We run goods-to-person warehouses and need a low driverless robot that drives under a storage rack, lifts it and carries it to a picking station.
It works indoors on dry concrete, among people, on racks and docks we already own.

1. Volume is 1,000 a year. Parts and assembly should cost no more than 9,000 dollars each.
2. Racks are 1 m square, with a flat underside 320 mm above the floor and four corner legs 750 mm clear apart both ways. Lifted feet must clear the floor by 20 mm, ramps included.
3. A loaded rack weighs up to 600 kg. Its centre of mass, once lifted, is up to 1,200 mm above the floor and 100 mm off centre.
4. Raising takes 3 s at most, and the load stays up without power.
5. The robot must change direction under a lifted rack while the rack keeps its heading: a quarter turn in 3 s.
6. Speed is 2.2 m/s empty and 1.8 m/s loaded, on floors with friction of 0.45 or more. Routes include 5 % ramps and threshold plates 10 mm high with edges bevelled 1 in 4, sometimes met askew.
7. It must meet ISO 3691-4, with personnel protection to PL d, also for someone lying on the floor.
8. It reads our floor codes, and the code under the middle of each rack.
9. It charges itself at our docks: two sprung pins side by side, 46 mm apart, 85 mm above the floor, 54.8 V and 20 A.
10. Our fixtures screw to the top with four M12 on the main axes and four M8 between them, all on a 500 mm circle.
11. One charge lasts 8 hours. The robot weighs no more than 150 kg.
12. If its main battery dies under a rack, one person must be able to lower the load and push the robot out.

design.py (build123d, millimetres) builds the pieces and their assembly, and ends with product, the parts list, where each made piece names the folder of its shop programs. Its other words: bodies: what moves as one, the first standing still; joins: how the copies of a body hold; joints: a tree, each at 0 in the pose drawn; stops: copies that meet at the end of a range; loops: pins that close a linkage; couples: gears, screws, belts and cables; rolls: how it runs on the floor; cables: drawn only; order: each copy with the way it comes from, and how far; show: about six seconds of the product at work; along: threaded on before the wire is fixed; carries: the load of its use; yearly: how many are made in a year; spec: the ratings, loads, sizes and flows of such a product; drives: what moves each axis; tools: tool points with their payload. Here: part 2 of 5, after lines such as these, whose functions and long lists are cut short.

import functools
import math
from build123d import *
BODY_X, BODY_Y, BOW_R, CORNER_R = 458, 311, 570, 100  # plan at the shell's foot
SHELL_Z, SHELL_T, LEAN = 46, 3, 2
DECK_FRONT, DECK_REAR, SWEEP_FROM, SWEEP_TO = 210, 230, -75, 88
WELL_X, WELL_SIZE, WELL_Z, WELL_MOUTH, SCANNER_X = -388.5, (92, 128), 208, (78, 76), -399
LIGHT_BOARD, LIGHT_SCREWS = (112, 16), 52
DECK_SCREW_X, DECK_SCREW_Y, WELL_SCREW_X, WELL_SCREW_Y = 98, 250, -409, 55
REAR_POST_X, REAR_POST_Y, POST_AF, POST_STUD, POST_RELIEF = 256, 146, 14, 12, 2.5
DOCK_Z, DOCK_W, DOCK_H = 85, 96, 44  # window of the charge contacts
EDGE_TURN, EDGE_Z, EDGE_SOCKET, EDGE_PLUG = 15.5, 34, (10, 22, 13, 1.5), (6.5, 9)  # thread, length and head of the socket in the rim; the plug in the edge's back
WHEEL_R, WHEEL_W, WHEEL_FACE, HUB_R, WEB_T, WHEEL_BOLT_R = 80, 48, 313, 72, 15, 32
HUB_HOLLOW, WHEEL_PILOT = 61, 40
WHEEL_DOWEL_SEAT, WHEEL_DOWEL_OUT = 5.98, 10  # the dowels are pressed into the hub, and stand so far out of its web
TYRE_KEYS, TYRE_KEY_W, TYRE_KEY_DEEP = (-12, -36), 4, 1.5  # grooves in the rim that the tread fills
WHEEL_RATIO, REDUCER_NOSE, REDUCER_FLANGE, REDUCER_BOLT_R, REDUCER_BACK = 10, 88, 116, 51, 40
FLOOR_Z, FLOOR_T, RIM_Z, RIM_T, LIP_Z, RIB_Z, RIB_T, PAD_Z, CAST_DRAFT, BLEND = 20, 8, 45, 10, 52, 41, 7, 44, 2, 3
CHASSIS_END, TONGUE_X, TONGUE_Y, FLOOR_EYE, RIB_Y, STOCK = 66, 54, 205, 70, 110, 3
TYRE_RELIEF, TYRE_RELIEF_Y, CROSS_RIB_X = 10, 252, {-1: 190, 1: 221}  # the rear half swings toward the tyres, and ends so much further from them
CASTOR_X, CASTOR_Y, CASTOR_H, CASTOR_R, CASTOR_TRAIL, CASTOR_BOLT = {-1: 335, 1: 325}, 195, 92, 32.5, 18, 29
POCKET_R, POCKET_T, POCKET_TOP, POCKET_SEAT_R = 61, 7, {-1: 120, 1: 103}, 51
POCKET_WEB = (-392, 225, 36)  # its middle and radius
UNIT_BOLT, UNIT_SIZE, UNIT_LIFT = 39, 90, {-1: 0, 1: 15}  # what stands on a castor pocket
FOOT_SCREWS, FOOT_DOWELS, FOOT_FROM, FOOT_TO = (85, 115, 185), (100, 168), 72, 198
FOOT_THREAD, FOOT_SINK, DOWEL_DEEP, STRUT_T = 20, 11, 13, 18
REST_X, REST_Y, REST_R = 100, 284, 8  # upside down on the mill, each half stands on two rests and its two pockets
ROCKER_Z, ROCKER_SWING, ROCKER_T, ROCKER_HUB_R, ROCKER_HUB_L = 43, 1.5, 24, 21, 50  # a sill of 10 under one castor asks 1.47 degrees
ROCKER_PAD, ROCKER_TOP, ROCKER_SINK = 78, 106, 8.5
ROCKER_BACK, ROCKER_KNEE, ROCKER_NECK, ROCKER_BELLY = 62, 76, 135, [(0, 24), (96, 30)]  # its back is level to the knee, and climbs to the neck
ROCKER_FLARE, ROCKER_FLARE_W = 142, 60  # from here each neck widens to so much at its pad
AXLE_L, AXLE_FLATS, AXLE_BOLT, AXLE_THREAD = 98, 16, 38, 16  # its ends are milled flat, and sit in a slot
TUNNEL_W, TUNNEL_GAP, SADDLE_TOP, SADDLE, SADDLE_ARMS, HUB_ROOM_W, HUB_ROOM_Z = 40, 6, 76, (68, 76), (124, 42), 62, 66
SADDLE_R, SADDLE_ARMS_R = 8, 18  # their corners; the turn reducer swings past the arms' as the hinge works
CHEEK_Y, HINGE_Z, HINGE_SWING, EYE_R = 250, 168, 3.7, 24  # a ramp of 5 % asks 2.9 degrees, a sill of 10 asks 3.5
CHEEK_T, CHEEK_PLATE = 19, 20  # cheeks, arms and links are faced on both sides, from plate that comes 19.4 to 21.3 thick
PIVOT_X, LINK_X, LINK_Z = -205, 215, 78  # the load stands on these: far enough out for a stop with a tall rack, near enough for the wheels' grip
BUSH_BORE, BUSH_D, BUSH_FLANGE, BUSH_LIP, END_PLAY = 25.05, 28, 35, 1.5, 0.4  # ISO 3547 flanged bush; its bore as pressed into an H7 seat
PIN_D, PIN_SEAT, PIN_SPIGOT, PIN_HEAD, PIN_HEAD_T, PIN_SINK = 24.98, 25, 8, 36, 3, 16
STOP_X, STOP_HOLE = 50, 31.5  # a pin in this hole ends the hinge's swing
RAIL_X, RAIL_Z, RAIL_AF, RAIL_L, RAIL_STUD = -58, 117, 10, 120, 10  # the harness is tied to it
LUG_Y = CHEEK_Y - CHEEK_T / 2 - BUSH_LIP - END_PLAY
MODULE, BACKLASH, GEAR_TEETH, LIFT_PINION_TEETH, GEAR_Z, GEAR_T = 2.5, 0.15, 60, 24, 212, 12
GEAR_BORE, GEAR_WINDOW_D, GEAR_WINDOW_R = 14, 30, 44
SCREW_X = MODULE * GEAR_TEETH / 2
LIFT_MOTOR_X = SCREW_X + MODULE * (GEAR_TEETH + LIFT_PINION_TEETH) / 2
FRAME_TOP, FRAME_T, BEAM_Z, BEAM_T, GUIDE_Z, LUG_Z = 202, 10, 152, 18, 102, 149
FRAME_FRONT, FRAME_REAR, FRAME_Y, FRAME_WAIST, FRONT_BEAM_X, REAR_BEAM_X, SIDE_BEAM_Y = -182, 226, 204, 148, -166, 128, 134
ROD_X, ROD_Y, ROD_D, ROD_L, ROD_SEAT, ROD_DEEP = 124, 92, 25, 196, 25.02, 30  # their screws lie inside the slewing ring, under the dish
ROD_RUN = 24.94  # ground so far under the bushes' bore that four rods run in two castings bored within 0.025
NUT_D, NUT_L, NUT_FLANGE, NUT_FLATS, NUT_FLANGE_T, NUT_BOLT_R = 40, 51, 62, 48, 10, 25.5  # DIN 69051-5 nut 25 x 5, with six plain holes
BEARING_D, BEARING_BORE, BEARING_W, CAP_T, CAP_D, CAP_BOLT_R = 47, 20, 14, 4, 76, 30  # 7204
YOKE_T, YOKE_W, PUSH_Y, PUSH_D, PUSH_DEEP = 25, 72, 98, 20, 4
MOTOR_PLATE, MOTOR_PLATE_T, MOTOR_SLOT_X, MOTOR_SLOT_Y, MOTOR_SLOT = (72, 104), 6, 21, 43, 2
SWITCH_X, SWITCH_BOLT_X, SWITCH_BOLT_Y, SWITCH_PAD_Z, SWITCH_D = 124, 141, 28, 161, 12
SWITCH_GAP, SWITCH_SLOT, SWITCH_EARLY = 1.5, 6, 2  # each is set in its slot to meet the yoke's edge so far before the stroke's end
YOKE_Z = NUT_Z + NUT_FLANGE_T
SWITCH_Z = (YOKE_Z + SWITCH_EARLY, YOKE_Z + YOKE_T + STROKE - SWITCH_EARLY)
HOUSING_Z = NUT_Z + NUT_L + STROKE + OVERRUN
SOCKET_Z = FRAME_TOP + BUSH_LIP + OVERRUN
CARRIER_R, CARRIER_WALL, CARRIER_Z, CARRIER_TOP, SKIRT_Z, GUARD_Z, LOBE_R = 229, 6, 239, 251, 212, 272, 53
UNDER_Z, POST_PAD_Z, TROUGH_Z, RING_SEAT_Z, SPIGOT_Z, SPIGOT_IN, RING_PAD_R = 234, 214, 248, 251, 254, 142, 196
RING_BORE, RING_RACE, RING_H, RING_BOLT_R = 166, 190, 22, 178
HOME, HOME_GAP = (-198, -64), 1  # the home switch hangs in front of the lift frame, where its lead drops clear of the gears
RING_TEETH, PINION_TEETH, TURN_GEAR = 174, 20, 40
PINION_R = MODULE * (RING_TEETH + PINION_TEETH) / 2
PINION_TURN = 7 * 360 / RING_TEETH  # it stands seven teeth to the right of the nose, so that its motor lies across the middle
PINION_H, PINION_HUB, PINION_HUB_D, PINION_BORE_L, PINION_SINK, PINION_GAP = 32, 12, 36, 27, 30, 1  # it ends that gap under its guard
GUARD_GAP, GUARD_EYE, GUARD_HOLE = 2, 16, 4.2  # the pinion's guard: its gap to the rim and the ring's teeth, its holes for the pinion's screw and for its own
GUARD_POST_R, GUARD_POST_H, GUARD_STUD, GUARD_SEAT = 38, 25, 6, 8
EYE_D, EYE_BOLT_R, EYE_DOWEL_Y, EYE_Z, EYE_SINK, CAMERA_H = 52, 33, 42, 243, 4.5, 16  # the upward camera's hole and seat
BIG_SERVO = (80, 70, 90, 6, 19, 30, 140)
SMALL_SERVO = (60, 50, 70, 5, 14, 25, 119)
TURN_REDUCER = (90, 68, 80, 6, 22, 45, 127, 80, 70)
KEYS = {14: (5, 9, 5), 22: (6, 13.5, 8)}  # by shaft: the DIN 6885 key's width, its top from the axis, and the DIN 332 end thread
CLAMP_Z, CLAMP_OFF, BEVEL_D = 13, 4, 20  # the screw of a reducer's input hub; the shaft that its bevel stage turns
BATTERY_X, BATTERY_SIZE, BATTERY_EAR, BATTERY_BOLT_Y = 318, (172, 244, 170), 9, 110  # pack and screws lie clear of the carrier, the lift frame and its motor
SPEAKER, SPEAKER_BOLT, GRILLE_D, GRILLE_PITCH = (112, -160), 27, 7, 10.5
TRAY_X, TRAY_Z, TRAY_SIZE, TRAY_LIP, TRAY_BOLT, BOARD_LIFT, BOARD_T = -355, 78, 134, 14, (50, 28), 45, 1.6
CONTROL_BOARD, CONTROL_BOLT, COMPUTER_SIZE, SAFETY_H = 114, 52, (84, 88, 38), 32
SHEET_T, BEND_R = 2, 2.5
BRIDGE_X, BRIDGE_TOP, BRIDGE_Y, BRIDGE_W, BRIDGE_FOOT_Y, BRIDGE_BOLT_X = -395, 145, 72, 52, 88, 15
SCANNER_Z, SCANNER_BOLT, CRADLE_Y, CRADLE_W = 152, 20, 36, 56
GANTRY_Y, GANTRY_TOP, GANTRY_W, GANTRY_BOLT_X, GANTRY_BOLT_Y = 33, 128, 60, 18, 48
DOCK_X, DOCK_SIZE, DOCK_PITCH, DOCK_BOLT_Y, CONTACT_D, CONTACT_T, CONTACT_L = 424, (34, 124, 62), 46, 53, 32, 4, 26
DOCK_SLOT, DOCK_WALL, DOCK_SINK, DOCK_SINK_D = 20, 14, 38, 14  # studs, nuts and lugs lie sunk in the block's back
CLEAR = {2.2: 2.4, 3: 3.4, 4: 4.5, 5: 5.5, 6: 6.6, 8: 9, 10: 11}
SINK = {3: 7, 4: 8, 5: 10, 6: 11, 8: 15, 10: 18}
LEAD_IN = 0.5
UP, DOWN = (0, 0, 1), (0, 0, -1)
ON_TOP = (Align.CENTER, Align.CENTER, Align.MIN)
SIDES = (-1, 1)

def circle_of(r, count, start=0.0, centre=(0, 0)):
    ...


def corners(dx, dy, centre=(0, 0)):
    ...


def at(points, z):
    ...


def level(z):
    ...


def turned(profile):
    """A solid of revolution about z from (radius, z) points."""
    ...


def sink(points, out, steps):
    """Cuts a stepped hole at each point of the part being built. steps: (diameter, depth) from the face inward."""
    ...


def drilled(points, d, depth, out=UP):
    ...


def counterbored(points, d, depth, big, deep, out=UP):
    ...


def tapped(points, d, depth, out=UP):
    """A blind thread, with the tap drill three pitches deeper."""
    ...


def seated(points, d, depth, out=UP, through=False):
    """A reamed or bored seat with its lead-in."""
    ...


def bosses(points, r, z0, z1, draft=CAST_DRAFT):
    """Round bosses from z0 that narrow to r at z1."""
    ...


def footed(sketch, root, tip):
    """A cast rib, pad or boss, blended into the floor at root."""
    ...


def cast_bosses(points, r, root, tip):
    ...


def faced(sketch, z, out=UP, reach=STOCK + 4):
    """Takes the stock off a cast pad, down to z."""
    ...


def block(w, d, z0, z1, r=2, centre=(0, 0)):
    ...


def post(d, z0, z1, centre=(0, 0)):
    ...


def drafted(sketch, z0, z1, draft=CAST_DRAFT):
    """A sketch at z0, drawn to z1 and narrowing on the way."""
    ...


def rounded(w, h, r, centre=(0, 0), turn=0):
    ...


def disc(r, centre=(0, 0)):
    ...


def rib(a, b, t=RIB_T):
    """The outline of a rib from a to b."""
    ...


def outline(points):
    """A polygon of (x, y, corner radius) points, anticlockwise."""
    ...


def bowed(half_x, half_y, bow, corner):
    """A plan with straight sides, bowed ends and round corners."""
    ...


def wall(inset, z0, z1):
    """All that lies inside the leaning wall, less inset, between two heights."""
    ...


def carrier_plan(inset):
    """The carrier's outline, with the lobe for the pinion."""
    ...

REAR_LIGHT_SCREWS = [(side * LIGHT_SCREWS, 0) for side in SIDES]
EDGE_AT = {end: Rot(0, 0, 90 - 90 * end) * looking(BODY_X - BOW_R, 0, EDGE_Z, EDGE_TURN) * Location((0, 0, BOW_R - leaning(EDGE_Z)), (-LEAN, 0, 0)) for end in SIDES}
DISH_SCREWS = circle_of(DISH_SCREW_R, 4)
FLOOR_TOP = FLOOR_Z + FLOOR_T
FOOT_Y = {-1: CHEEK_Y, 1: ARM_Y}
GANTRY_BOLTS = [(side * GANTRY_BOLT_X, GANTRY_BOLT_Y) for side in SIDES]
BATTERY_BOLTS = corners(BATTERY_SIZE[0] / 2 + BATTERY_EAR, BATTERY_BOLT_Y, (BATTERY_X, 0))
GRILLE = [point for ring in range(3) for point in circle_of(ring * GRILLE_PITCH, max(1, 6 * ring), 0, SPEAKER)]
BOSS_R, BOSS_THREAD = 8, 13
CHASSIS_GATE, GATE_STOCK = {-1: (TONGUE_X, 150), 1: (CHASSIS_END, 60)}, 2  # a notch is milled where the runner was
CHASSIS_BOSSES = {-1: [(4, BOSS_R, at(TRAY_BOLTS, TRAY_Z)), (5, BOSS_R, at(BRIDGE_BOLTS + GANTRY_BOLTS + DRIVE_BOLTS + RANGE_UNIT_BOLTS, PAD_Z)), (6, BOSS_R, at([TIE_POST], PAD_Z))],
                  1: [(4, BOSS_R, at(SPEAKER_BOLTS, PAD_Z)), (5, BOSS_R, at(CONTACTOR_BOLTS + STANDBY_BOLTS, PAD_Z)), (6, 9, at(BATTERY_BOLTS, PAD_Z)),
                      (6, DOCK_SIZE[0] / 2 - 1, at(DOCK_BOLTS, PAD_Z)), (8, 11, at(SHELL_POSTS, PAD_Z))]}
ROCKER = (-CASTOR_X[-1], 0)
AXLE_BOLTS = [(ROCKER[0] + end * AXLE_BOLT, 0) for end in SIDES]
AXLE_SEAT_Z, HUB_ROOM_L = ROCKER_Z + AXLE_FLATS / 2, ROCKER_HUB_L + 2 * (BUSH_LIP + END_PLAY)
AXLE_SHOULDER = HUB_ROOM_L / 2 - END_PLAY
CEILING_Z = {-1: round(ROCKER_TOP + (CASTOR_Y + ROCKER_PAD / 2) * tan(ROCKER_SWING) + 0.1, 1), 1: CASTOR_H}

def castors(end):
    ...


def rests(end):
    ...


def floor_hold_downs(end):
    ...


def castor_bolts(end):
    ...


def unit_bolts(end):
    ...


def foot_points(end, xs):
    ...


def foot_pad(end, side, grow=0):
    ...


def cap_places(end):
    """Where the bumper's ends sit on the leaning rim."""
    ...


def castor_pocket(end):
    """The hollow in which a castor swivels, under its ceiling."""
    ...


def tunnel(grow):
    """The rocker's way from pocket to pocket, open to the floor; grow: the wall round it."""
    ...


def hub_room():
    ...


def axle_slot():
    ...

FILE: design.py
def chassis_casting(end):
    """One half of the chassis as cast: a ribbed floor with a rim, two castor pockets, two rests, pads and bosses; in front, the rocker's tunnel."""
    far, wide, top = end * 500, 350, PAD_Z + STOCK
    edge = CHASSIS_END + TYRE_RELIEF * (end > 0)
    x, y, r = (TONGUE_X, TONGUE_Y, 15) if end < 0 else (CHASSIS_END, TYRE_RELIEF_Y, 4)
    half = [(far, -wide, 0), (end * edge, -wide, 0), (end * edge, -y, r), (x, -y, r), (x, y, r), (end * edge, y, r), (end * edge, wide, 0), (far, wide, 0)]
    tub = drafted(bowed(BODY_X - RIM_T, BODY_Y - RIM_T, BOW_R - RIM_T, CORNER_R - RIM_T), LIP_Z + 1, FLOOR_TOP)
    cross = end * CROSS_RIB_X[end]
    with BuildPart() as p:
        add([wall(0, FLOOR_Z, RIM_Z), wall(SHELL_T + 2, RIM_Z - 1, LIP_Z)])
        add(tub.fillet(BLEND, tub.edges().group_by(Axis.Z)[0]), mode=Mode.SUBTRACT)
        add(drafted(outline(half if end < 0 else half[::-1]), FLOOR_Z, LIP_Z + 1), mode=Mode.INTERSECT)
        for side in SIDES:
            # the rim slopes away from the wheel
            with BuildSketch(Plane.XZ.offset(-side * (BODY_Y - 5))):
                with BuildLine():
                    Polyline((0, FLOOR_TOP + 1), (end * edge, FLOOR_TOP + 1), (end * (edge + 19), LIP_Z + 2), (0, LIP_Z + 2), close=True)
                make_face()
            extrude(amount=10, both=True, mode=Mode.SUBTRACT)
            footed(foot_pad(end, side), FLOOR_TOP, top)
            footed(rib((end * (80 if end < 0 else 132), side * RIB_Y), (end * 435, side * RIB_Y)), FLOOR_TOP, RIB_Z)
            footed(rib((end * (FOOT_TO - 8), side * FOOT_Y[end]), (end * (CASTOR_X[end] - 50), side * (CASTOR_Y + 32)), STRUT_T), FLOOR_TOP, RIB_Z)
            # a short rib feeds each rest from the pad as the casting freezes
            footed(rib((end * REST_X, side * FOOT_Y[end]), (end * REST_X, side * (REST_Y - REST_R)), STRUT_T), FLOOR_TOP, RIB_Z)
        footed(rib((cross, RIM_T - BODY_Y), (cross, BODY_Y - RIM_T)), FLOOR_TOP, RIB_Z)
        if end < 0:
            add(tunnel(POCKET_T))
            # a web fills the narrow gap between each pocket and the rim
            add([drafted(disc(POCKET_WEB[2], (POCKET_WEB[0], side * POCKET_WEB[1])), FLOOR_TOP - 1, LIP_Z - 3) & wall(RIM_T - 2, FLOOR_Z, LIP_Z) for side in SIDES])
            footed(rib(*castors(end), TUNNEL_W + 2 * POCKET_T), FLOOR_TOP, RIB_Z)
            for size, corner in ((SADDLE, SADDLE_R), (SADDLE_ARMS, SADDLE_ARMS_R)):
                footed(rounded(size[0] + 3, size[1] + 3, corner, ROCKER), FLOOR_TOP, SADDLE_TOP)
        else:
            footed(rib(*castors(end)), FLOOR_TOP, RIB_Z)
        for _, r, points in CHASSIS_BOSSES[end]:
            for x, y, z in points:
                cast_bosses([(x, y)], r, FLOOR_TOP, z + STOCK)
        cast_bosses(rests(end), REST_R, FLOOR_TOP, POCKET_TOP[end] + STOCK)
        cast_bosses(castors(end), POCKET_R + POCKET_T - 2.5, FLOOR_TOP, POCKET_TOP[end] + STOCK)
        with Locations(*castors(end)):
            add(castor_pocket(end), mode=Mode.SUBTRACT)
        if end < 0:
            add(tunnel(0), mode=Mode.SUBTRACT)
            sink([(0, 0, FLOOR_TOP)], UP, [(FLOOR_EYE + 1, 0), (FLOOR_EYE, FLOOR_T)])
    return p.part


def chassis(end):
    top, roof = POCKET_TOP[end], POCKET_TOP[end] - CEILING_Z[end] + 1
    with BuildPart() as p:
        add(chassis_casting(end))
        drilled(at(floor_hold_downs(end), FLOOR_Z), CLEAR[6], FLOOR_T + BLEND, DOWN)
        for side, centre, rest in zip(SIDES, castors(end), rests(end)):
            faced(foot_pad(end, side, 1), PAD_Z)
            faced(disc(POCKET_R + POCKET_T, centre), top)
            faced(disc(REST_R + 1, rest), top)
            faced(disc(POCKET_SEAT_R + 1, centre), CEILING_Z[end], DOWN)
        for d, r, points in CHASSIS_BOSSES[end]:
            drilled([(x, y, z + STOCK) for x, y, z in points], 2 * r + 2, STOCK)
            tapped(points, d, BOSS_THREAD)
        drilled(at(unit_bolts(end), top), 4, roof)
        counterbored(at(foot_points(end, FOOT_SCREWS), FLOOR_Z), CLEAR[10], PAD_Z - FLOOR_Z, SINK[10], FOOT_SINK, DOWN)
        seated(at(foot_points(end, FOOT_DOWELS), PAD_Z), 7.98, DOWEL_DEEP)
        if end < 0:
            add([drafted(hub_room(), FLOOR_Z, HUB_ROOM_Z, 0), drafted(axle_slot(), FLOOR_Z, AXLE_SEAT_Z, 0)], mode=Mode.SUBTRACT)
            tapped(at(AXLE_BOLTS, AXLE_SEAT_Z), 8, AXLE_THREAD, DOWN)
        else:
            drilled(at(castor_bolts(end), top), CLEAR[8], roof)
            drilled(at(GRILLE, FLOOR_TOP), GRILLE_D, FLOOR_T)
        x, y = CHASSIS_GATE[end]
        with BuildSketch(level(FLOOR_Z)):
            with Locations((x + end * (GATE_STOCK - 9), y)):
                SlotCenterToCenter(50, 18, rotation=90)
        extrude(amount=FLOOR_T, mode=Mode.SUBTRACT)
        for point, out in cap_places(end):
            drilled([point], 4, RIM_T + 3, out)
        add(EDGE_AT[end] * post(EDGE_SOCKET[0], -RIM_T - 5, 1), mode=Mode.SUBTRACT)
    return p.part


def make_front_chassis():
    return chassis(-1)


def make_rear_chassis():
    return chassis(1)


# ================================================================ Rocker
# It is drawn with y up, about its middle plane.

ROCKER_BOLTS = [(side * CASTOR_Y + x, z) for side in SIDES for x, z in corners(CASTOR_BOLT, CASTOR_BOLT)]


def both_ways(sketch, half):
    """A sketch on the parting, drawn with draft into both halves of the flask."""
    return [drafted(sketch, 0, side * half, 1.5) for side in SIDES]


def rocker_casting():
    """The rocker as cast: a cranked beam that passes under the computer, with a hub in the middle and a pad over each castor."""
    inner, under = CASTOR_Y - ROCKER_PAD / 2, CASTOR_H - STOCK
    half = [(*ROCKER_BELLY[1], 25), (inner + STOCK + 1, CASTOR_H, 0), (inner + STOCK + 1, ROCKER_TOP, 0), (ROCKER_NECK, ROCKER_TOP, 15), (ROCKER_KNEE, ROCKER_BACK, 25)]
    beam = outline([(*ROCKER_BELLY[0], 0), *half, *((-x, y, r) for x, y, r in half[::-1])])
    flank = [(CASTOR_Y, ROCKER_FLARE_W / 2, 0), (inner, ROCKER_FLARE_W / 2, 0), (ROCKER_FLARE, ROCKER_T / 2, 0)]
    flare = drafted(outline([*flank, *((x, -z, r) for x, z, r in flank[::-1])]), ROCKER_Z, ROCKER_TOP + 1, 0)
    with BuildPart() as p:
        add(both_ways(beam, ROCKER_PAD / 2))
        add([Rot(-90, 0, 0) * Rot(0, 0, turn) * flare for turn in (0, 180)], mode=Mode.INTERSECT)
        add(both_ways(beam, ROCKER_T / 2))
        add(both_ways(disc(ROCKER_HUB_R, (0, ROCKER_Z)), ROCKER_HUB_L / 2 + STOCK))
        for side in SIDES:
            with BuildPart() as pad:
                add(both_ways(rounded(ROCKER_PAD, ROCKER_TOP + STOCK - under, 1, (side * CASTOR_Y, (ROCKER_TOP + STOCK + under) / 2)), ROCKER_PAD / 2))
                add(Rot(-90, 0, 0) * block(ROCKER_PAD + 1, ROCKER_PAD, under - 1, ROCKER_TOP + STOCK + 1, 12, (side * CASTOR_Y, 0)), mode=Mode.INTERSECT)
    return p.part


def make_castor_rocker():
    face, up = ROCKER_HUB_L / 2, (0, 1, 0)
    with BuildPart() as p:
        add(rocker_casting())
        for side in SIDES:
            drilled([(0, ROCKER_Z, side * (face + STOCK))], 2 * ROCKER_HUB_R + 2, STOCK, (0, 0, side))
            for y0, y1 in ((CASTOR_H - 2 * STOCK, CASTOR_H), (ROCKER_TOP, ROCKER_TOP + STOCK + 1)):
                add(Rot(-90, 0, 0) * block(ROCKER_PAD + 2, ROCKER_PAD + 2, y0, y1, 1, (side * CASTOR_Y, 0)), mode=Mode.SUBTRACT)
        seated([(0, ROCKER_Z, face)], BUSH_D, ROCKER_HUB_L, through=True)
        counterbored([(x, ROCKER_TOP, z) for x, z in ROCKER_BOLTS], CLEAR[8], ROCKER_TOP - CASTOR_H, 14, ROCKER_SINK, up)
    return p.part


def make_rocker_axle():
    """The load presses its ends up into their slots; the screws only keep it there."""
    with BuildPart() as p:
        Cylinder(ROD_RUN / 2, AXLE_L)
        chamfer(p.edges().filter_by(GeomType.CIRCLE), 1)
        for end in SIDES:
            with BuildSketch(level(end * AXLE_SHOULDER)):
                Circle(ROD_D)
                Rectangle(2 * ROD_D, AXLE_FLATS, mode=Mode.SUBTRACT)
            extrude(amount=end * AXLE_L / 2, mode=Mode.SUBTRACT)
            drilled([(0, AXLE_FLATS / 2, end * AXLE_BOLT)], CLEAR[8], AXLE_FLATS, (0, 1, 0))
    return p.part


# ================================================================ Cheeks, hinge and links
# These plates are drawn with y up, about their middle plane.

REDUCER_BOLTS = circle_of(REDUCER_BOLT_R, 6, 0, (0, WHEEL_R))
CHEEK_EYES = [(0, HINGE_Z), (PIVOT_X, HINGE_Z)]
ARM_EYES = [(0, HINGE_Z), (STOP_X, HINGE_Z), (LINK_X, LINK_Z)]
LINK_EYES = [(0, 0), (0, HINGE_Z - LINK_Z)]
HORN_Z = DECK_FRONT - SHELL_T


def cheek_profile(stock=0):
    """The drive cheek's outline; stock is left on the foot and on the horn that carries the shell."""
    top, foot, horn, lobe = HINGE_Z + EYE_R + 2, PAD_Z - stock, -DECK_SCREW_X, REDUCER_FLANGE / 2 + 1
    tip = 10 - 10 * stock / (HORN_Z - top)
    with BuildSketch() as s:
        add(outline([(-FOOT_TO, foot, 0), (-CHASSIS_END + 2, foot, 0), (-CHASSIS_END + 2, PAD_Z + 8, 4), (0, PAD_Z + 8, 0), (lobe - 4, WHEEL_R, 0), (STOP_X + 26, HINGE_Z - 20, 30),
                     (STOP_X + 26, top, 16), (horn + 20, top, 5), (horn + tip, HORN_Z + stock, 0), (horn - tip, HORN_Z + stock, 0), (horn - 20, top, 5),
                     (PIVOT_X - EYE_R, top, 20), (PIVOT_X - EYE_R, HINGE_Z - EYE_R, 30), (-FOOT_TO, WHEEL_R, 30)]))
        add(disc(lobe, (0, WHEEL_R)))
        add(outline([(-172, 84, 10), (-80, 84, 10), (-62, 150, 10), (-156, 150, 12), (-184, 124, 12)]), mode=Mode.SUBTRACT)
    return s.sketch


def foot_holes(end):
    out = (0, -1, 0)
    tapped([(end * x, PAD_Z, 0) for x in FOOT_SCREWS], 10, FOOT_THREAD, out)
    seated([(end * x, PAD_Z, 0) for x in FOOT_DOWELS], 8.02, DOWEL_DEEP, out)


def make_drive_cheek():
    face = CHEEK_T / 2
    with BuildPart() as p:
        extrude(cheek_profile(), amount=face, both=True)
        seated([(0, WHEEL_R, face)], REDUCER_NOSE, CHEEK_T, through=True)
        seated(at(CHEEK_EYES, face), BUSH_D, CHEEK_T, through=True)
        drilled(at(REDUCER_BOLTS, face), CLEAR[6], CHEEK_T)
        seated([(STOP_X, HINGE_Z, face)], STOP_HOLE, CHEEK_T, through=True)
        drilled([(RAIL_X, RAIL_Z, face)], 6, CHEEK_T)
        foot_holes(-1)
        tapped([(-DECK_SCREW_X, HORN_Z, 0)], 5, 12, (0, 1, 0))
    return p.part


def arm_profile(stock=0):
    top, foot = HINGE_Z + EYE_R, PAD_Z - stock
    return outline([(FOOT_FROM, foot, 0), (FOOT_TO, foot, 0), (FOOT_TO, LINK_Z - EYE_R, 4), (LINK_X + EYE_R, LINK_Z - EYE_R, EYE_R - 1), (LINK_X + EYE_R, LINK_Z + EYE_R, EYE_R - 1),
                    (118, 118, 25), (92, top, 24), (-EYE_R, top, EYE_R - 1), (-EYE_R, HINGE_Z - EYE_R, EYE_R - 1), (32, HINGE_Z - EYE_R, 30), (FOOT_FROM, 105, 30)])


def pin_seats(points, out, thread):
    """A reamed seat for each pin's spigot, with the thread of its screw behind."""
    seated(points, PIN_SEAT, PIN_SPIGOT, out)
    if thread:
        tapped(points, 8, PIN_SPIGOT + thread, out)
    else:
        drilled(points, 8, CHEEK_T, out)


def make_left_hinge_arm():
    face = CHEEK_T / 2
    with BuildPart() as p:
        extrude(arm_profile(), amount=face, both=True)
        pin_seats(at(ARM_EYES, face), UP, None)
        foot_holes(1)
    return p.part


def make_right_hinge_arm():
    with BuildPart() as p:
        add(make_left_hinge_arm())
        mirror(about=Plane.XY, mode=Mode.REPLACE)
    return p.part


def link_profile():
    with BuildSketch() as s:
        with Locations((0, LINK_EYES[1][1] / 2)):
            SlotCenterToCenter(LINK_EYES[1][1], 2 * EYE_R, rotation=90)
    return s.sketch


def make_swing_link():
    with BuildPart() as p:
        extrude(link_profile(), amount=CHEEK_T / 2, both=True)
        seated(at(LINK_EYES, CHEEK_T / 2), BUSH_D, CHEEK_T, through=True)
    return p.part


PIN_NECK = BUSH_LIP + CHEEK_T + 2 * END_PLAY
PIN_TOP = PIN_NECK + PIN_HEAD_T


def make_pivot_pin():
    """A hollow pin: its screw draws the spigot into the inner member. z = 0 is that member's face."""
    r, head = PIN_D / 2, PIN_HEAD / 2
    with BuildPart() as p:
        add(turned([(0, -PIN_SPIGOT), (r - 1, -PIN_SPIGOT), (r, 1 - PIN_SPIGOT), (r, PIN_NECK), (head, PIN_NECK), (head, PIN_TOP - 0.5), (head - 0.5, PIN_TOP), (0, PIN_TOP)]))
        fillet(p.edges().filter_by(GeomType.CIRCLE).filter_by_position(Axis.Z, PIN_NECK - 0.1, PIN_NECK + 0.1).sort_by(SortBy.RADIUS)[0], LEAD_IN)
        counterbored([(0, 0, PIN_TOP)], CLEAR[8], PIN_TOP + PIN_SPIGOT, 14, PIN_TOP - PIN_SINK)
    return p.part


def make_bush(length):
    """The flange lies under z = 0."""
    r, out = BUSH_BORE / 2, BUSH_D / 2 + 0.02
    return turned([(r + 0.8, -BUSH_LIP), (BUSH_FLANGE / 2, -BUSH_LIP), (BUSH_FLANGE / 2, 0), (out, 0), (out, length - BUSH_LIP - 1), (out - 0.4, length - BUSH_LIP),
                   (r + 0.4, length - BUSH_LIP), (r, length - BUSH_LIP - 0.4), (r, 0.8 - BUSH_LIP)])


POST_H = DECK_REAR - SHELL_T - PAD_Z


def make_shell_post():
    with BuildPart() as p:
        with BuildSketch():
            RegularPolygon(POST_AF / 2, 6, major_radius=False)
        extrude(amount=POST_H)
        add(turned([(0, -POST_STUD), (3, -POST_STUD), (4, 1 - POST_STUD), (4, -POST_RELIEF), (3.1, -POST_RELIEF), (3.1, 0), (0, 0)]))
        tapped([(0, 0, POST_H)], 5, 12)
    return p.part


# ================================================================ Wheels
# z points outward; z = 0 is the wheel's outer face.

WHEEL_BOLTS = circle_of(WHEEL_BOLT_R, 6)
WHEEL_DOWELS = circle_of(WHEEL_BOLT_R, 2, 30)

def tyre_keys():
    return [Pos(0, 0, z - TYRE_KEY_W / 2) * turned([(HUB_R - TYRE_KEY_DEEP, 0), (HUB_R + 1, 0), (HUB_R + 1, TYRE_KEY_W), (HUB_R - TYRE_KEY_DEEP, TYRE_KEY_W)]) for z in TYRE_KEYS]


def make_wheel_hub():
    with BuildPart() as p:
        add(turned([(0, 0), (HUB_R, 0), (HUB_R, -WHEEL_W), (0, -WHEEL_W)]))
        add(tyre_keys(), mode=Mode.SUBTRACT)
        sink([(0, 0, -WHEEL_W)], DOWN, [(2 * HUB_HOLLOW + 2, 0), (2 * HUB_HOLLOW, 1), (2 * HUB_HOLLOW, WHEEL_W - WEB_T)])
        seated([(0, 0, -WEB_T)], WHEEL_PILOT, 5, DOWN)
        counterbored(at(WHEEL_BOLTS, 0), CLEAR[8], WEB_T, 14, 9)
        seated(at(WHEEL_DOWELS, 0), WHEEL_DOWEL_SEAT, WEB_T)
    return p.part


def make_tyre():
    with BuildPart() as p:
        add(turned([(HUB_R, 0), (WHEEL_R, 0), (WHEEL_R, -WHEEL_W), (HUB_R, -WHEEL_W)]))
        fillet(p.edges().filter_by(GeomType.CIRCLE).filter_by(lambda e: e.radius > HUB_R + 1), 2)
        add(tyre_keys())
    return p.part


# ================================================================ Lift

RODS = corners(ROD_X, ROD_Y)
SPINDLES = [(end * SCREW_X, 0) for end in SIDES]
PUSH_POSTS = corners(SCREW_X, PUSH_Y)
LIFT_MOTOR = (LIFT_MOTOR_X, 0)
CAP_BOLTS = [point for centre in SPINDLES for point in circle_of(CAP_BOLT_R, 4, 45, centre)]
MOTOR_PLATE_BOLTS = corners(MOTOR_SLOT_X, MOTOR_SLOT_Y, LIFT_MOTOR)
SWITCH_BOLTS = [(-SWITCH_BOLT_X, side * SWITCH_BOLT_Y) for side in SIDES]
NUT_BOLTS = [point for k, point in enumerate(circle_of(NUT_BOLT_R, 8)) if k % 4]
SMALL_BOLTS = circle_of(SMALL_SERVO[2] / 2, 4, 45)
LUGS = [(x, side * (LUG_Y - 21)) for x in (PIVOT_X, LINK_X) for side in SIDES]
HOLD_DOWNS, HOLD_DOWN_SINK = corners(98, 58), (18, 5)  # the casting is screwed down through these; in their cast hollows the heads lie under the face mill
FRAME_PARTING = FRAME_TOP - HOLD_DOWN_SINK[1]
HOUSING_R, GUIDE_R, SHOULDER_D, POST_HOLE, LUG_THREAD = 36, 21, 36, 24, 15
FRAME_WINDOWS = [(66, 66, 8, LIFT_MOTOR), *((76, 70, 14, (0, side * 66)) for side in SIDES)]


def deck_plan():
    """It reaches out to the four lugs, and is notched for the battery's ears."""
    notch = BATTERY_BOLTS[0][0] - 21
    right = [(FRAME_REAR, 58, 10), (notch, 82, 10), (notch, BATTERY_BOLT_Y + 12, 20), (LINK_X + 22, FRAME_Y, 0), (LINK_X - 40, FRAME_Y, 0),
             (140, FRAME_WAIST, 25), (-140, FRAME_WAIST, 25), (PIVOT_X + 32, FRAME_Y, 0), (PIVOT_X - 16, FRAME_Y, 0), (FRAME_FRONT, SIDE_BEAM_Y, 20)]
    return outline([*right, *((x, -y, r) for x, y, r in right[::-1])])


def frame_casting():
    """The lift frame as cast: a deck over two cross beams, with guide bosses, two bearing housings and four lugs."""
    top, under = FRAME_TOP + STOCK, FRAME_TOP - FRAME_T
    with BuildPart() as p:
        add([drafted(deck_plan(), FRAME_PARTING, z) for z in (top, under)])
        for x, y, lug in ((FRONT_BEAM_X, SIDE_BEAM_Y, PIVOT_X), (REAR_BEAM_X, ROD_Y, LINK_X)):
            footed(rib((x, -y), (x, y), BEAM_T + 2), under, BEAM_Z)
            for side in SIDES:
                footed(rib((x, side * y), (lug, side * (FRAME_Y + 6)), BEAM_T + 2), under, BEAM_Z)
        for side in SIDES:
            footed(rib((FRONT_BEAM_X, side * SIDE_BEAM_Y), (REAR_BEAM_X + 28, side * SIDE_BEAM_Y), BEAM_T - 4), under, BEAM_Z + 10)
            footed(rib((FRONT_BEAM_X, side * ROD_Y), (-ROD_X, side * ROD_Y), BEAM_T), under, BEAM_Z + 10)
            footed(rib((REAR_BEAM_X + 8, side * ROD_Y), (REAR_BEAM_X + 8, side * (SIDE_BEAM_Y - 4)), BEAM_T + 2), under, BEAM_Z + 10)
        footed(rib((FRONT_BEAM_X + 6, 0), (REAR_BEAM_X - 6, 0), BEAM_T + 6), under, HOUSING_Z + 4)
        add([drafted(rounded(2 * EYE_R + 2, 52, 5, centre), FRAME_PARTING, z) for centre in LUGS for z in (top, LUG_Z)])
        sink(at(HOLD_DOWNS, top), UP, [(HOLD_DOWN_SINK[0] + 2, 0), (HOLD_DOWN_SINK[0], STOCK + HOLD_DOWN_SINK[1])])
        cast_bosses(RODS, GUIDE_R - 1, under, GUIDE_Z - STOCK)
        cast_bosses(SPINDLES, HOUSING_R, under, HOUSING_Z - STOCK)
        cast_bosses(SWITCH_BOLTS, BOSS_R, under, SWITCH_PAD_Z - STOCK)
        for w, h, r, centre in FRAME_WINDOWS:
            add([drafted(rounded(w, h, r, centre), FRAME_PARTING, z, -CAST_DRAFT) for z in (top + 1, under - 0.5)], mode=Mode.SUBTRACT)
    return p.part


def make_lift_frame():
    with BuildPart() as p:
        add(frame_casting())
        faced(rounded(540, 520, 5), FRAME_TOP)
        for side in SIDES:
            add(block(540, 20, HINGE_Z - 30, FRAME_TOP + 1, 1, (0, side * (LUG_Y + 10))), mode=Mode.SUBTRACT)
            pin_seats([(x, side * LUG_Y, HINGE_Z) for x in (PIVOT_X, LINK_X)], (0, side, 0), LUG_THREAD)
        for points, r, z in ((RODS, GUIDE_R, GUIDE_Z), (SPINDLES, HOUSING_R, HOUSING_Z), (SWITCH_BOLTS, BOSS_R, SWITCH_PAD_Z)):
            drilled(at(points, z - STOCK), 2 * r + 2, STOCK, DOWN)
        seated(at(RODS, FRAME_TOP), BUSH_D, FRAME_TOP - GUIDE_Z, through=True)
        seated(at(SPINDLES, FRAME_TOP), BEARING_D, 2 * BEARING_W)
        drilled(at(SPINDLES, FRAME_TOP), SHOULDER_D, FRAME_TOP - HOUSING_Z)
        drilled(at(PUSH_POSTS, FRAME_TOP), POST_HOLE, FRAME_T + BLEND)
        drilled(at(HOLD_DOWNS, FRAME_TOP), CLEAR[6], FRAME_T + BLEND)
        tapped(at(CAP_BOLTS, FRAME_TOP), 5, 11)
        drilled(at(MOTOR_PLATE_BOLTS, FRAME_TOP), 6, FRAME_T)
        tapped(at(SWITCH_BOLTS, SWITCH_PAD_Z), 5, 12, DOWN)
    return p.part


def round_bar(d, length, bottom, top):
    """A bar with chamfered ends; bottom, top: the thread in that end, or None."""
    with BuildPart() as p:
        Cylinder(d / 2, length, align=ON_TOP)
        chamfer(p.edges().filter_by(GeomType.CIRCLE), 1)
        for thread, z, out in ((bottom, 0, DOWN), (top, length, UP)):
            if thread:
                tapped([(0, 0, z)], thread, 2 * thread + 2, out)
    return p.part


PUSH_Z = YOKE_Z + YOKE_T - PUSH_DEEP
PUSH_L = POST_PAD_Z + PUSH_DEEP - PUSH_Z


def make_guide_rod():
    with BuildPart() as p:
        add(round_bar(ROD_D, ROD_L, None, 10))
        add(make_washer(ROD_RUN, ROD_D + 1, ROD_L - ROD_DEEP), mode=Mode.SUBTRACT)
    return p.part


def make_push_post():
    return round_bar(PUSH_D, PUSH_L, 8, 8)


def yoke_profile():
    x, y, tip = YOKE_W / 2, PUSH_Y + 17, 15
    return outline([(x, -34, 20), (x, 34, 20), (tip, y, 16), (-tip, y, 16), (-x, 34, 20), (-x, -34, 20), (-tip, -y, 16), (tip, -y, 16)])


def make_nut_yoke():
    ends = [(0, side * PUSH_Y) for side in SIDES]
    with BuildPart() as p:
        extrude(yoke_profile(), amount=YOKE_T)
        seated([(0, 0, YOKE_T)], NUT_D + 0.05, YOKE_T, through=True)
        drilled(at(NUT_BOLTS, YOKE_T), 6, YOKE_T)
        seated(at(ends, YOKE_T), PUSH_D + 0.1, PUSH_DEEP)
        counterbored(at(ends, 0), CLEAR[8], YOKE_T, 14, 9, DOWN)
    return p.part


def make_bearing_cap():
    with BuildPart() as p:
        with BuildSketch():
            Circle(CAP_D / 2)
            Circle(SHOULDER_D / 2, mode=Mode.SUBTRACT)
            with PolarLocations(CAP_BOLT_R, 4, 45):
                Circle(CLEAR[5] / 2, mode=Mode.SUBTRACT)
        extrude(amount=CAP_T)
    return p.part


def make_motor_plate():
    """Its slots set the lift pinion's backlash."""
    with BuildPart() as p:
        with BuildSketch():
            RectangleRounded(*MOTOR_PLATE, 8)
            Circle(SMALL_SERVO[1] / 2 + 0.2, mode=Mode.SUBTRACT)
            with Locations(*SMALL_BOLTS):
                Circle(CLEAR[5] / 2, mode=Mode.SUBTRACT)
            with Locations(*corners(MOTOR_SLOT_X, MOTOR_SLOT_Y)):
                SlotCenterToCenter(MOTOR_SLOT, CLEAR[6], mode=Mode.SUBTRACT)
        extrude(amount=MOTOR_PLATE_T)
    return p.part



RING_BOLTS = circle_of(RING_BOLT_R, 8)
EYE_BOLTS = circle_of(EYE_BOLT_R, 4, 45)
EYE_DOWELS = [(0, side * EYE_DOWEL_Y) for side in SIDES]
PINION = circle_of(PINION_R, 1, 180 - PINION_TURN)[0]
TURN_BOLTS, TURN_SINK = circle_of(TURN_REDUCER[2] / 2, 4, 45, PINION), 4
GUARD_POSTS = circle_of(GUARD_POST_R, 4, 0, PINION)[1:]  # the slewing ring lies where a fourth would stand
GUARD_POST_Z, GUARD_THREAD = GUARD_Z - GUARD_POST_H, GUARD_STUD + 1
CARRIER_PARTING, GATE_FLAT = (CARRIER_Z + TROUGH_Z) / 2, CARRIER_R - GATE_STOCK
SOCKET_R, POST_PAD_R, EYE_PAD_R, TURN_PAD_R, SPIGOT_R = 22, 15, 39, 45.5, RING_BORE - 0.05
TURN_SEAT_DEEP, PINION_HOLE, ROD_SINK = 5, 44, 10


def carrier_casting():
    """The carrier as cast: a ribbed floor whose rim guards the teeth above and closes the tower's mouth below."""
    with BuildPart() as p:
        for end, floor in ((GUARD_Z, TROUGH_Z), (SKIRT_Z, CARRIER_Z)):
            add(drafted(carrier_plan(0), CARRIER_PARTING, end, 1.5))
            add(drafted(carrier_plan(CARRIER_WALL), end, floor, 1.5), mode=Mode.SUBTRACT)
        add(turned([(0, CARRIER_TOP), (0, TROUGH_Z - 1), (RING_PAD_R + 1, TROUGH_Z - 1), (RING_PAD_R, RING_SEAT_Z + STOCK), (RING_BORE + STOCK + 0.5, RING_SEAT_Z + STOCK),
                    (RING_BORE + STOCK, SPIGOT_Z + STOCK), (SPIGOT_IN, SPIGOT_Z + STOCK), (SPIGOT_IN - 1, CARRIER_TOP)]))
        bosses([PINION], LOBE_R - CARRIER_WALL + 1, CARRIER_Z + 1, UNDER_Z - STOCK)
        for z in (CARRIER_Z, TROUGH_Z, CARRIER_TOP):
            fillet(p.faces().filter_by_position(Axis.Z, z - 0.01, z + 0.01).filter_by(Plane.XY).edges(), BLEND)
        # The middle stays free for the lift's gears, and the front for the turn reducer
        with BuildPart():
            for side in SIDES:
                y, far, rod = side * (ROD_Y + PUSH_Y) / 2, side * CARRIER_R, Vector(-ROD_X, side * ROD_Y)
                for a, b in (((-ROD_X, y), (CARRIER_R, y)), (rod, rod.normalized() * CARRIER_R), *(((x, side * PUSH_Y), (x, far)) for x in (-SCREW_X, SCREW_X))):
                    footed(rib(a, b, RIB_T + 3), CARRIER_Z, SKIRT_Z + 4)
            add(post(2 * CARRIER_R - CARRIER_WALL, SKIRT_Z, CARRIER_PARTING), mode=Mode.INTERSECT)
        cast_bosses(RODS, SOCKET_R, CARRIER_Z, SOCKET_Z - STOCK)
        cast_bosses(PUSH_POSTS, POST_PAD_R, CARRIER_Z, POST_PAD_Z - STOCK)
    return p.part


def make_carrier():
    with BuildPart() as p:
        add(carrier_casting())
        add(turned([(SPIGOT_R, RING_SEAT_Z), (RING_PAD_R + 2, RING_SEAT_Z), (RING_PAD_R + 2, GUARD_Z), (SPIGOT_IN - 2, GUARD_Z), (SPIGOT_IN - 2, SPIGOT_Z),
                    (SPIGOT_R - LEAD_IN, SPIGOT_Z), (SPIGOT_R, SPIGOT_Z - LEAD_IN)]), mode=Mode.SUBTRACT)
        add(block(20, 70, SKIRT_Z - 1, GUARD_Z + 1, 1, (GATE_FLAT + 10, 0)), mode=Mode.SUBTRACT)
        for points, r, z in ((RODS, SOCKET_R + 0.5, SOCKET_Z), (PUSH_POSTS, POST_PAD_R + 1, POST_PAD_Z), ([PINION], TURN_PAD_R, UNDER_Z)):
            drilled(at(points, z - STOCK), 2 * r, STOCK, DOWN)
        seated(at(RODS, SOCKET_Z), ROD_SEAT, ROD_DEEP, DOWN)
        counterbored(at(RODS, SPIGOT_Z), CLEAR[10], 25, SINK[10], ROD_SINK)
        seated(at(PUSH_POSTS, POST_PAD_Z), PUSH_D + 0.1, PUSH_DEEP, DOWN)
        drilled(at(PUSH_POSTS, CARRIER_TOP), CLEAR[8], CARRIER_TOP - POST_PAD_Z)
        drilled(at(RING_BOLTS, RING_SEAT_Z), 8, RING_SEAT_Z - CARRIER_Z)
        tapped(at(DISH_SCREWS, SPIGOT_Z), 4, 10)
        seated([(*PINION, UNDER_Z)], TURN_REDUCER[1], TURN_SEAT_DEEP, DOWN)
        drilled([(*PINION, TROUGH_Z)], PINION_HOLE, TROUGH_Z - UNDER_Z)
        counterbored(at(TURN_BOLTS, TROUGH_Z + BLEND), CLEAR[6], TROUGH_Z + BLEND - UNDER_Z, SINK[6], TURN_SINK + BLEND)
        drilled(at(GUARD_POSTS, TROUGH_Z), GUARD_SEAT, TROUGH_Z - GUARD_POST_Z)
        tapped(at(GUARD_POSTS, GUARD_POST_Z), 3, GUARD_THREAD)
        counterbored([(0, 0, CARRIER_Z)], EYE_D, CARRIER_TOP - CARRIER_Z, 2 * EYE_PAD_R, EYE_Z - CARRIER_Z, DOWN)
        counterbored(at(EYE_BOLTS, CARRIER_TOP), CLEAR[4], CARRIER_TOP - EYE_Z, 10, EYE_SINK)
        drilled(at(EYE_DOWELS, CARRIER_TOP), 6, 4)
        drilled([(*HOME, TROUGH_Z)], 8, TROUGH_Z - CARRIER_Z)
    return p.part


def gear_profile(teeth, first=0.0):
    """Involute teeth of 20 degrees, 2.25 modules deep; the first stands at that angle."""
    pitch, alpha = MODULE * teeth / 2, math.radians(20)
    base, tip, root = pitch * math.cos(alpha), pitch + MODULE, pitch - 1.25 * MODULE
    involute = lambda a: math.tan(a) - a
    half = lambda r: (math.pi * MODULE / 2 - BACKLASH) / (2 * pitch) + involute(alpha) - involute(math.acos(min(base / r, 1)))
    start, edges = max(base, root), []
    radii = [start, start + 0.2 * (tip - start), (start + tip) / 2, start + 0.75 * (tip - start), tip] if base > root else [root, pitch, tip]
    for k in range(teeth):
        turn, step = math.radians(first) + 2 * math.pi * k / teeth, 2 * math.pi / teeth
        point = lambda r, a: (r * math.cos(turn + a), r * math.sin(turn + a))
        for side in SIDES:
            flank = [point(r, side * half(r)) for r in radii]
            edges += [Edge.make_three_point_arc(*flank[i:i + 3]) for i in range(0, len(flank) - 2, 2)]
            if base > root:
                edges.append(Edge.make_line(point(root, side * half(base)), flank[0]))
        edges.append(Edge.make_three_point_arc(point(tip, -half(tip)), point(tip, 0), point(tip, half(tip))))
        edges.append(Edge.make_three_point_arc(point(root, half(start)), point(root, step / 2), point(root, step - half(start))))
    return Face(Wire(edges))


def keyed(shaft, z0, z1, bore=False):
    """A shaft with its DIN 6885 key toward +x, or the bore that takes it."""
    w, top, _ = KEYS[shaft]
    with BuildPart() as p:
        with BuildSketch(level(z0)):
            Circle(shaft / 2 - 0.01 * (not bore))
            Rectangle(top + 0.3 * bore, w + 0.03 * bore, align=(Align.MIN, Align.CENTER))
        extrude(amount=z1 - z0)
    return p.part


def keyed_bore(shaft, length):
    add(keyed(shaft, 0, length, True), mode=Mode.SUBTRACT)
    sink([(0, 0, 0)], DOWN, [(shaft + 2 * LEAD_IN, 0), (shaft, LEAD_IN)])


def make_pinion():
    with BuildPart() as p:
        extrude(Pos(0, 0, PINION_HUB) * gear_profile(PINION_TEETH), amount=PINION_H - PINION_HUB, dir=UP)
        Cylinder(PINION_HUB_D / 2, PINION_HUB, align=ON_TOP)
        keyed_bore(TURN_REDUCER[4], PINION_H)
        drilled([(0, 0, PINION_H)], PINION_SINK, PINION_H - PINION_BORE_L)
    return p.part


def pinion_guard_blank():
    with BuildSketch() as s:
        add(carrier_plan(CARRIER_WALL + GUARD_GAP))
        Circle(MODULE * (RING_TEETH + 2) / 2 + GUARD_GAP, mode=Mode.SUBTRACT)
        fillet(s.vertices(), SHEET_T)
        with Locations(PINION):
            Circle(GUARD_EYE / 2, mode=Mode.SUBTRACT)
    return s.sketch


def make_pinion_guard():
    """It roofs the carrier's lobe, which the plate leaves bare when it lies crosswise"""
    head = HEADS["ISO10642"][3][0]
    with BuildPart() as p:
        extrude(pinion_guard_blank(), amount=SHEET_T, dir=UP)
        sink(at(GUARD_POSTS, SHEET_T), UP, [(head, 0), (GUARD_HOLE, (head - GUARD_HOLE) / 2), (GUARD_HOLE, SHEET_T)])
    return p.part


GEAR_WINDOWS = circle_of(GEAR_WINDOW_R, 6, 30)


def lift_gear(teeth, windows=()):
    with BuildPart() as p:
        extrude(gear_profile(teeth), amount=GEAR_T, dir=UP)
        keyed_bore(GEAR_BORE, GEAR_T)
        for point in windows:
            drilled(at([point], GEAR_T), GEAR_WINDOW_D, GEAR_T)
    return p.part


def make_lift_gear():
    return lift_gear(GEAR_TEETH, GEAR_WINDOWS)


def make_lift_pinion():
    return lift_gear(LIFT_PINION_TEETH)


# ================================================================ Sheet brackets

def folded(path, width):
    """A strip of sheet along a path of (x, z) points on its middle plane, width along y."""
    first = Vector(path[1][0] - path[0][0], 0, path[1][1] - path[0][1])
    with BuildPart() as p:
        with BuildLine(Plane.XZ):
            FilletPolyline(*path, radius=BEND_R + SHEET_T / 2)
        with BuildSketch(Plane((path[0][0], 0, path[0][1]), x_dir=(0, 1, 0), z_dir=first)):
            Rectangle(width, SHEET_T)
        sweep()
    return p.part


MID = SHEET_T / 2
BRIDGE_PATH = [(-BRIDGE_FOOT_Y - 10, MID), (MID - BRIDGE_Y, MID), (MID - BRIDGE_Y, BRIDGE_TOP - PAD_Z - MID), (BRIDGE_Y - MID, BRIDGE_TOP - PAD_Z - MID), (BRIDGE_Y - MID, MID), (BRIDGE_FOOT_Y + 10, MID)]
CRADLE_PATH = [(-WELL_SCREW_Y - 7.5, WELL_Z + MID), (MID - CRADLE_Y, WELL_Z + MID), (MID - CRADLE_Y, SCANNER_Z - MID), (CRADLE_Y - MID, SCANNER_Z - MID), (CRADLE_Y - MID, WELL_Z + MID), (WELL_SCREW_Y + 7.5, WELL_Z + MID)]
TRAY_PATH = [(MID - TRAY_SIZE / 2, TRAY_LIP), (MID - TRAY_SIZE / 2, MID), (TRAY_SIZE / 2 - MID, MID), (TRAY_SIZE / 2 - MID, TRAY_LIP)]
GANTRY_PATH = [(-GANTRY_BOLT_Y - 9, MID), (-GANTRY_Y + MID, MID), (-GANTRY_Y + MID, GANTRY_TOP - PAD_Z - MID), (GANTRY_W / 2, GANTRY_TOP - PAD_Z - MID)]
SWITCH_PATH = [(SWITCH_X - MID, SWITCH_Z[0] - 13), (SWITCH_X - MID, SWITCH_PAD_Z - MID), (SWITCH_BOLT_X + 9, SWITCH_PAD_Z - MID)]
SWITCH_W = 2 * SWITCH_BOLT_Y + 20


def make_nose_bridge():
    """Its x runs across the robot."""
    top = BRIDGE_TOP - PAD_Z
    with BuildPart() as p:
        add(folded(BRIDGE_PATH, BRIDGE_W))
        drilled(at(corners(BRIDGE_FOOT_Y, BRIDGE_BOLT_X), SHEET_T), CLEAR[5], SHEET_T)
        drilled([(side * WELL_SCREW_Y, BRIDGE_X - WELL_SCREW_X, top) for side in SIDES], CLEAR[5], SHEET_T)
    return p.part


def make_scanner_cradle():
    """It hangs in the nose's well; its x runs across the robot."""
    with BuildPart() as p:
        add(folded(CRADLE_PATH, CRADLE_W))
        drilled(at(corners(SCANNER_BOLT, SCANNER_BOLT), SCANNER_Z), CLEAR[4], SHEET_T)
        drilled([(side * WELL_SCREW_Y, SCANNER_X - WELL_SCREW_X, WELL_Z + SHEET_T) for side in SIDES], CLEAR[5], SHEET_T)
    return p.part


def make_electronics_tray():
    with BuildPart() as p:
        add(folded(TRAY_PATH, TRAY_SIZE))
        drilled(at(corners(*TRAY_BOLT), SHEET_T), CLEAR[4], SHEET_T)
        drilled(at(corners(CONTROL_BOLT, CONTROL_BOLT), SHEET_T), CLEAR[3], SHEET_T)
    return p.part


def make_camera_gantry():
    """Its x runs across the robot."""
    with BuildPart() as p:
        add(folded(GANTRY_PATH, GANTRY_W))
        drilled([(-y, x, SHEET_T) for x, y in GANTRY_BOLTS], CLEAR[5], SHEET_T)
        drilled(at(EYE_BOLTS, GANTRY_TOP - PAD_Z), CLEAR[4], SHEET_T)
    return p.part


def make_switch_bracket():
    """Its x points to the nose."""
    with BuildPart() as p:
        add(folded(SWITCH_PATH, SWITCH_W))
        drilled([(-x, y, SWITCH_PAD_Z) for x, y in SWITCH_BOLTS], CLEAR[5], SHEET_T)
        with BuildSketch(Plane.YZ.offset(SWITCH_X)):
            with Locations(*[(0, z) for z in SWITCH_Z]):
                SlotCenterToCenter(SWITCH_SLOT, SWITCH_D + 0.5, rotation=90)
        extrude(amount=-SHEET_T, mode=Mode.SUBTRACT)
    return p.part


# ================================================================ Charge contacts and boards

DOCK_CONTACTS = [(side * DOCK_PITCH / 2, DOCK_Z - PAD_Z) for side in SIDES]


def make_charge_block():
    """Drawn on its back: x across the robot, y up, z out of the tail."""
    thick, wide, high = DOCK_SIZE
    with BuildPart() as p:
        Box(wide, high, thick, align=(Align.CENTER, Align.MIN, Align.CENTER))
        drilled(at(DOCK_CONTACTS, thick / 2), 8.4, thick)
        with BuildSketch(level(thick / 2 - DOCK_WALL)):
            with Locations(*[(x, y + high / 2) for x, y in DOCK_CONTACTS]):
                SlotCenterToCenter(high, DOCK_SLOT, rotation=90)
        extrude(amount=-thick, mode=Mode.SUBTRACT)
        counterbored([(side * DOCK_BOLT_Y, high, 0) for side in SIDES], CLEAR[6], high, DOCK_SINK_D, DOCK_SINK, (0, 1, 0))
    return p.part


def make_charge_contact():
    r = CONTACT_D / 2
    return turned([(0, CONTACT_T), (r - 1, CONTACT_T), (r, CONTACT_T - 1), (r, 0), (4, 0), (4, 1 - CONTACT_L), (3, -CONTACT_L), (0, -CONTACT_L)])


def bare_board(w, h, points, d):
    with BuildPart() as p:
        with BuildSketch():
            Rectangle(w, h)
            with Locations(*points):
                Circle(d / 2, mode=Mode.SUBTRACT)
        extrude(amount=BOARD_T)
    return p.part


def make_control_board():
    return bare_board(CONTROL_BOARD, CONTROL_BOARD, corners(CONTROL_BOLT, CONTROL_BOLT), 3.2)


def make_power_board():
    return bare_board(UNIT_SIZE, UNIT_SIZE, corners(UNIT_BOLT, UNIT_BOLT), 4.3)


def make_light_board():
    return bare_board(*LIGHT_BOARD, REAR_LIGHT_SCREWS, 2.4)


# ================================================================ Bought parts, to their catalogue sizes

HEADS = {"ISO4762": {3: (5.5, 3, 2.5), 4: (7, 4, 3), 5: (8.5, 5, 4), 6: (10, 6, 5), 8: (13, 8, 6), 10: (16, 10, 8)},  # across, high, key
         "ISO7380": {3: (5.7, 1.65, 2), 4: (7.6, 2.2, 2.5), 5: (9.5, 2.75, 3), 6: (10.5, 3.3, 4), 8: (14, 4.4, 5), 10: (17.5, 5.5, 6)},
         "ISO10642": {3: (6.72, 1.86, 2)}, "TAPPING": {2.2: (4.2, 1.8, 1.5)}}


@functools.cache
def make_screw(standard, d, length):
    across, high, key = HEADS[standard][d]
    r = across / 2
    top = 0 if standard == "ISO10642" else high
    head = {"ISO4762": [(r, 0.9 * high), (0.9 * r, high)], "ISO10642": []}.get(standard, [(r, 0.15 * high), (0.9 * r, 0.4 * high), (0.42 * r, high)])
    tip = (0.2, 0.8 * d) if standard == "TAPPING" else (d / 2 - min(0.12 * d, 0.6), min(0.12 * d, 0.6))
    with BuildPart() as p:
        add(turned([(0, -length), (tip[0], -length), (d / 2, tip[1] - length), (d / 2, top - high), (r, 0), *head, (0, top)]))
        with BuildSketch(level(top)):
            RegularPolygon(key / 2, 6, major_radius=False)
        extrude(amount=-0.55 * high, mode=Mode.SUBTRACT)
    return p.part


def make_dowel(d, length):
    return turned([(0, 0), (0.4 * d, 0), (d / 2, 0.1 * d), (d / 2, length - 0.1 * d), (0.4 * d, length), (0, length)])


def make_washer(bore, d, t):
    return turned([(bore / 2, 0), (d / 2, 0), (d / 2, t), (bore / 2, t)])


def make_nut(d, af, high):
    with BuildPart() as p:
        with BuildSketch():
            RegularPolygon(af / 2, 6, major_radius=False)
            Circle(d / 2, mode=Mode.SUBTRACT)
        extrude(amount=high)
    return p.part


def make_standoff(d, af, high, stud=0):
    with BuildPart() as p:
        with BuildSketch():
            RegularPolygon(af / 2, 6, major_radius=False)
        extrude(amount=high)
        drilled([(0, 0, high)], d, 10)
        if stud:
            add(post(d, -stud, 0))
        else:
            drilled([(0, 0, 0)], d, 10, DOWN)
    return p.part


def servo_sections(size):
    """Where the stator ends and where the brake ends."""
    return -round(0.58 * size[6]), -round(0.82 * size[6])


def servo_body(size, z0, z1):
    """A length of a motor's case, with its corners relieved for the screws."""
    with BuildPart() as p:
        add(block(size[0], size[0], z0, z1, 6))
        drilled(at(circle_of(size[2] / 2 + 3, 4, 45), z1), 2 * size[3] + 8, z1 - z0)
    return p.part


def make_servo_stator(size):
    """The flange's face is z = 0 and the shaft points to +z. The power socket lies toward +x."""
    side, pilot, circle, screw, shaft, _, _ = size
    end, _ = servo_sections(size)
    with BuildPart() as p:
        add([block(side, side, -8, 0, 6), servo_body(size, end, -8), post(pilot - 0.04, 0, 2.5), block(14, 22, end + 4, end + 24, 2, (side / 2 + 6, 0))])
        drilled(at(circle_of(circle / 2, 4, 45), 0), CLEAR[screw], 8)
        sink([(0, 0, 2.5)], UP, [(shaft + 0.1, 0), (shaft + 0.1, 14), (side * 0.55 + 1, 14), (side * 0.55 + 1, -end - 6), (shaft + 0.1, -end - 6), (shaft + 0.1, 2.5 - end)])
    return p.part


def make_servo_rotor(size):
    side, _, _, _, shaft, reach, length = size
    end, _ = servo_sections(size)
    r, drum = shaft / 2, side * 0.275
    return turned([(0, reach), (r - 0.5, reach), (r, reach - 0.5), (r, -12), (drum, -12), (drum, end + 9), (r, end + 9), (r, 8 - length), (0, 8 - length)])


def make_servo_brake(size):
    end, back = servo_sections(size)
    with BuildPart() as p:
        add(servo_body(size, back, end))
        drilled([(0, 0, end)], size[4] + 0.1, end - back)
    return p.part


def make_servo_encoder(size):
    _, back = servo_sections(size)
    with BuildPart() as p:
        add([post(size[0] - 4, -size[6], back), block(18, 16, 3 - size[6], 17 - size[6], 2, (size[0] / 2 + 3, 0))])
        drilled([(0, 0, back)], size[4] + 0.1, size[6] + back - 7)
    return p.part


def make_sun(size, reach):
    """A reducer's input: the hub that clamps the motor's shaft, and the sun gear. z = 0 is the motor's flange."""
    with BuildPart() as p:
        add([post(size[4] + 18, 4, size[5] + 2), post(12, size[5] + 2, reach)])
        seated([(0, 0, 4)], size[4], size[5] - 3.5, DOWN)
        with Locations((0, 0, 4)):
            Box(size[4], 1.5, size[5] - 4, align=(Align.MIN, Align.CENTER, Align.MIN), mode=Mode.SUBTRACT)
        sink([(size[4] / 2 + CLAMP_OFF, 20, CLAMP_Z)], (0, 1, 0), [(7.4, 0), (7.4, 17), (CLEAR[4], 17), (CLEAR[4], 20), (4, 20), (4, 29)])
    return p.part

def motor_mount(size, z):
    """Cuts the pilot, threads and room for the input hub into a reducer's back."""
    seated([(0, 0, z)], size[1], 3, DOWN)
    drilled([(0, 0, z)], size[4] + 18.2, size[5] + 3, DOWN)
    drilled(at(circle_of(size[2] / 2, 4, 45), z), size[3], 14, DOWN)
    drilled([(size[4] / 2 + CLAMP_OFF, size[0] / 2, z + CLAMP_Z)], 8, size[0] / 2, (0, 1, 0))


# The wheel reducer; z = 0 is the motor's flange.
MOTOR_Y = CHEEK_Y - CHEEK_T / 2 - REDUCER_BACK
HUB_FACE = WHEEL_FACE - WEB_T - MOTOR_Y


def make_wheel_reducer():
    with BuildPart() as p:
        add([block(BIG_SERVO[0], BIG_SERVO[0], 0, REDUCER_BACK - 10, 6), post(REDUCER_FLANGE, REDUCER_BACK - 10, REDUCER_BACK), post(REDUCER_NOSE - 0.04, REDUCER_BACK, HUB_FACE - 6)])
        motor_mount(BIG_SERVO, 0)
        sink([(0, 0, HUB_FACE - 6)], UP, [(80.1, 0), (80.1, 16), (66.1, 16), (66.1, HUB_FACE - 48), (12.1, HUB_FACE - 48), (12.1, HUB_FACE - 30)])
        drilled(at(circle_of(REDUCER_BOLT_R, 6), REDUCER_BACK), 6, 10)
    return p.part
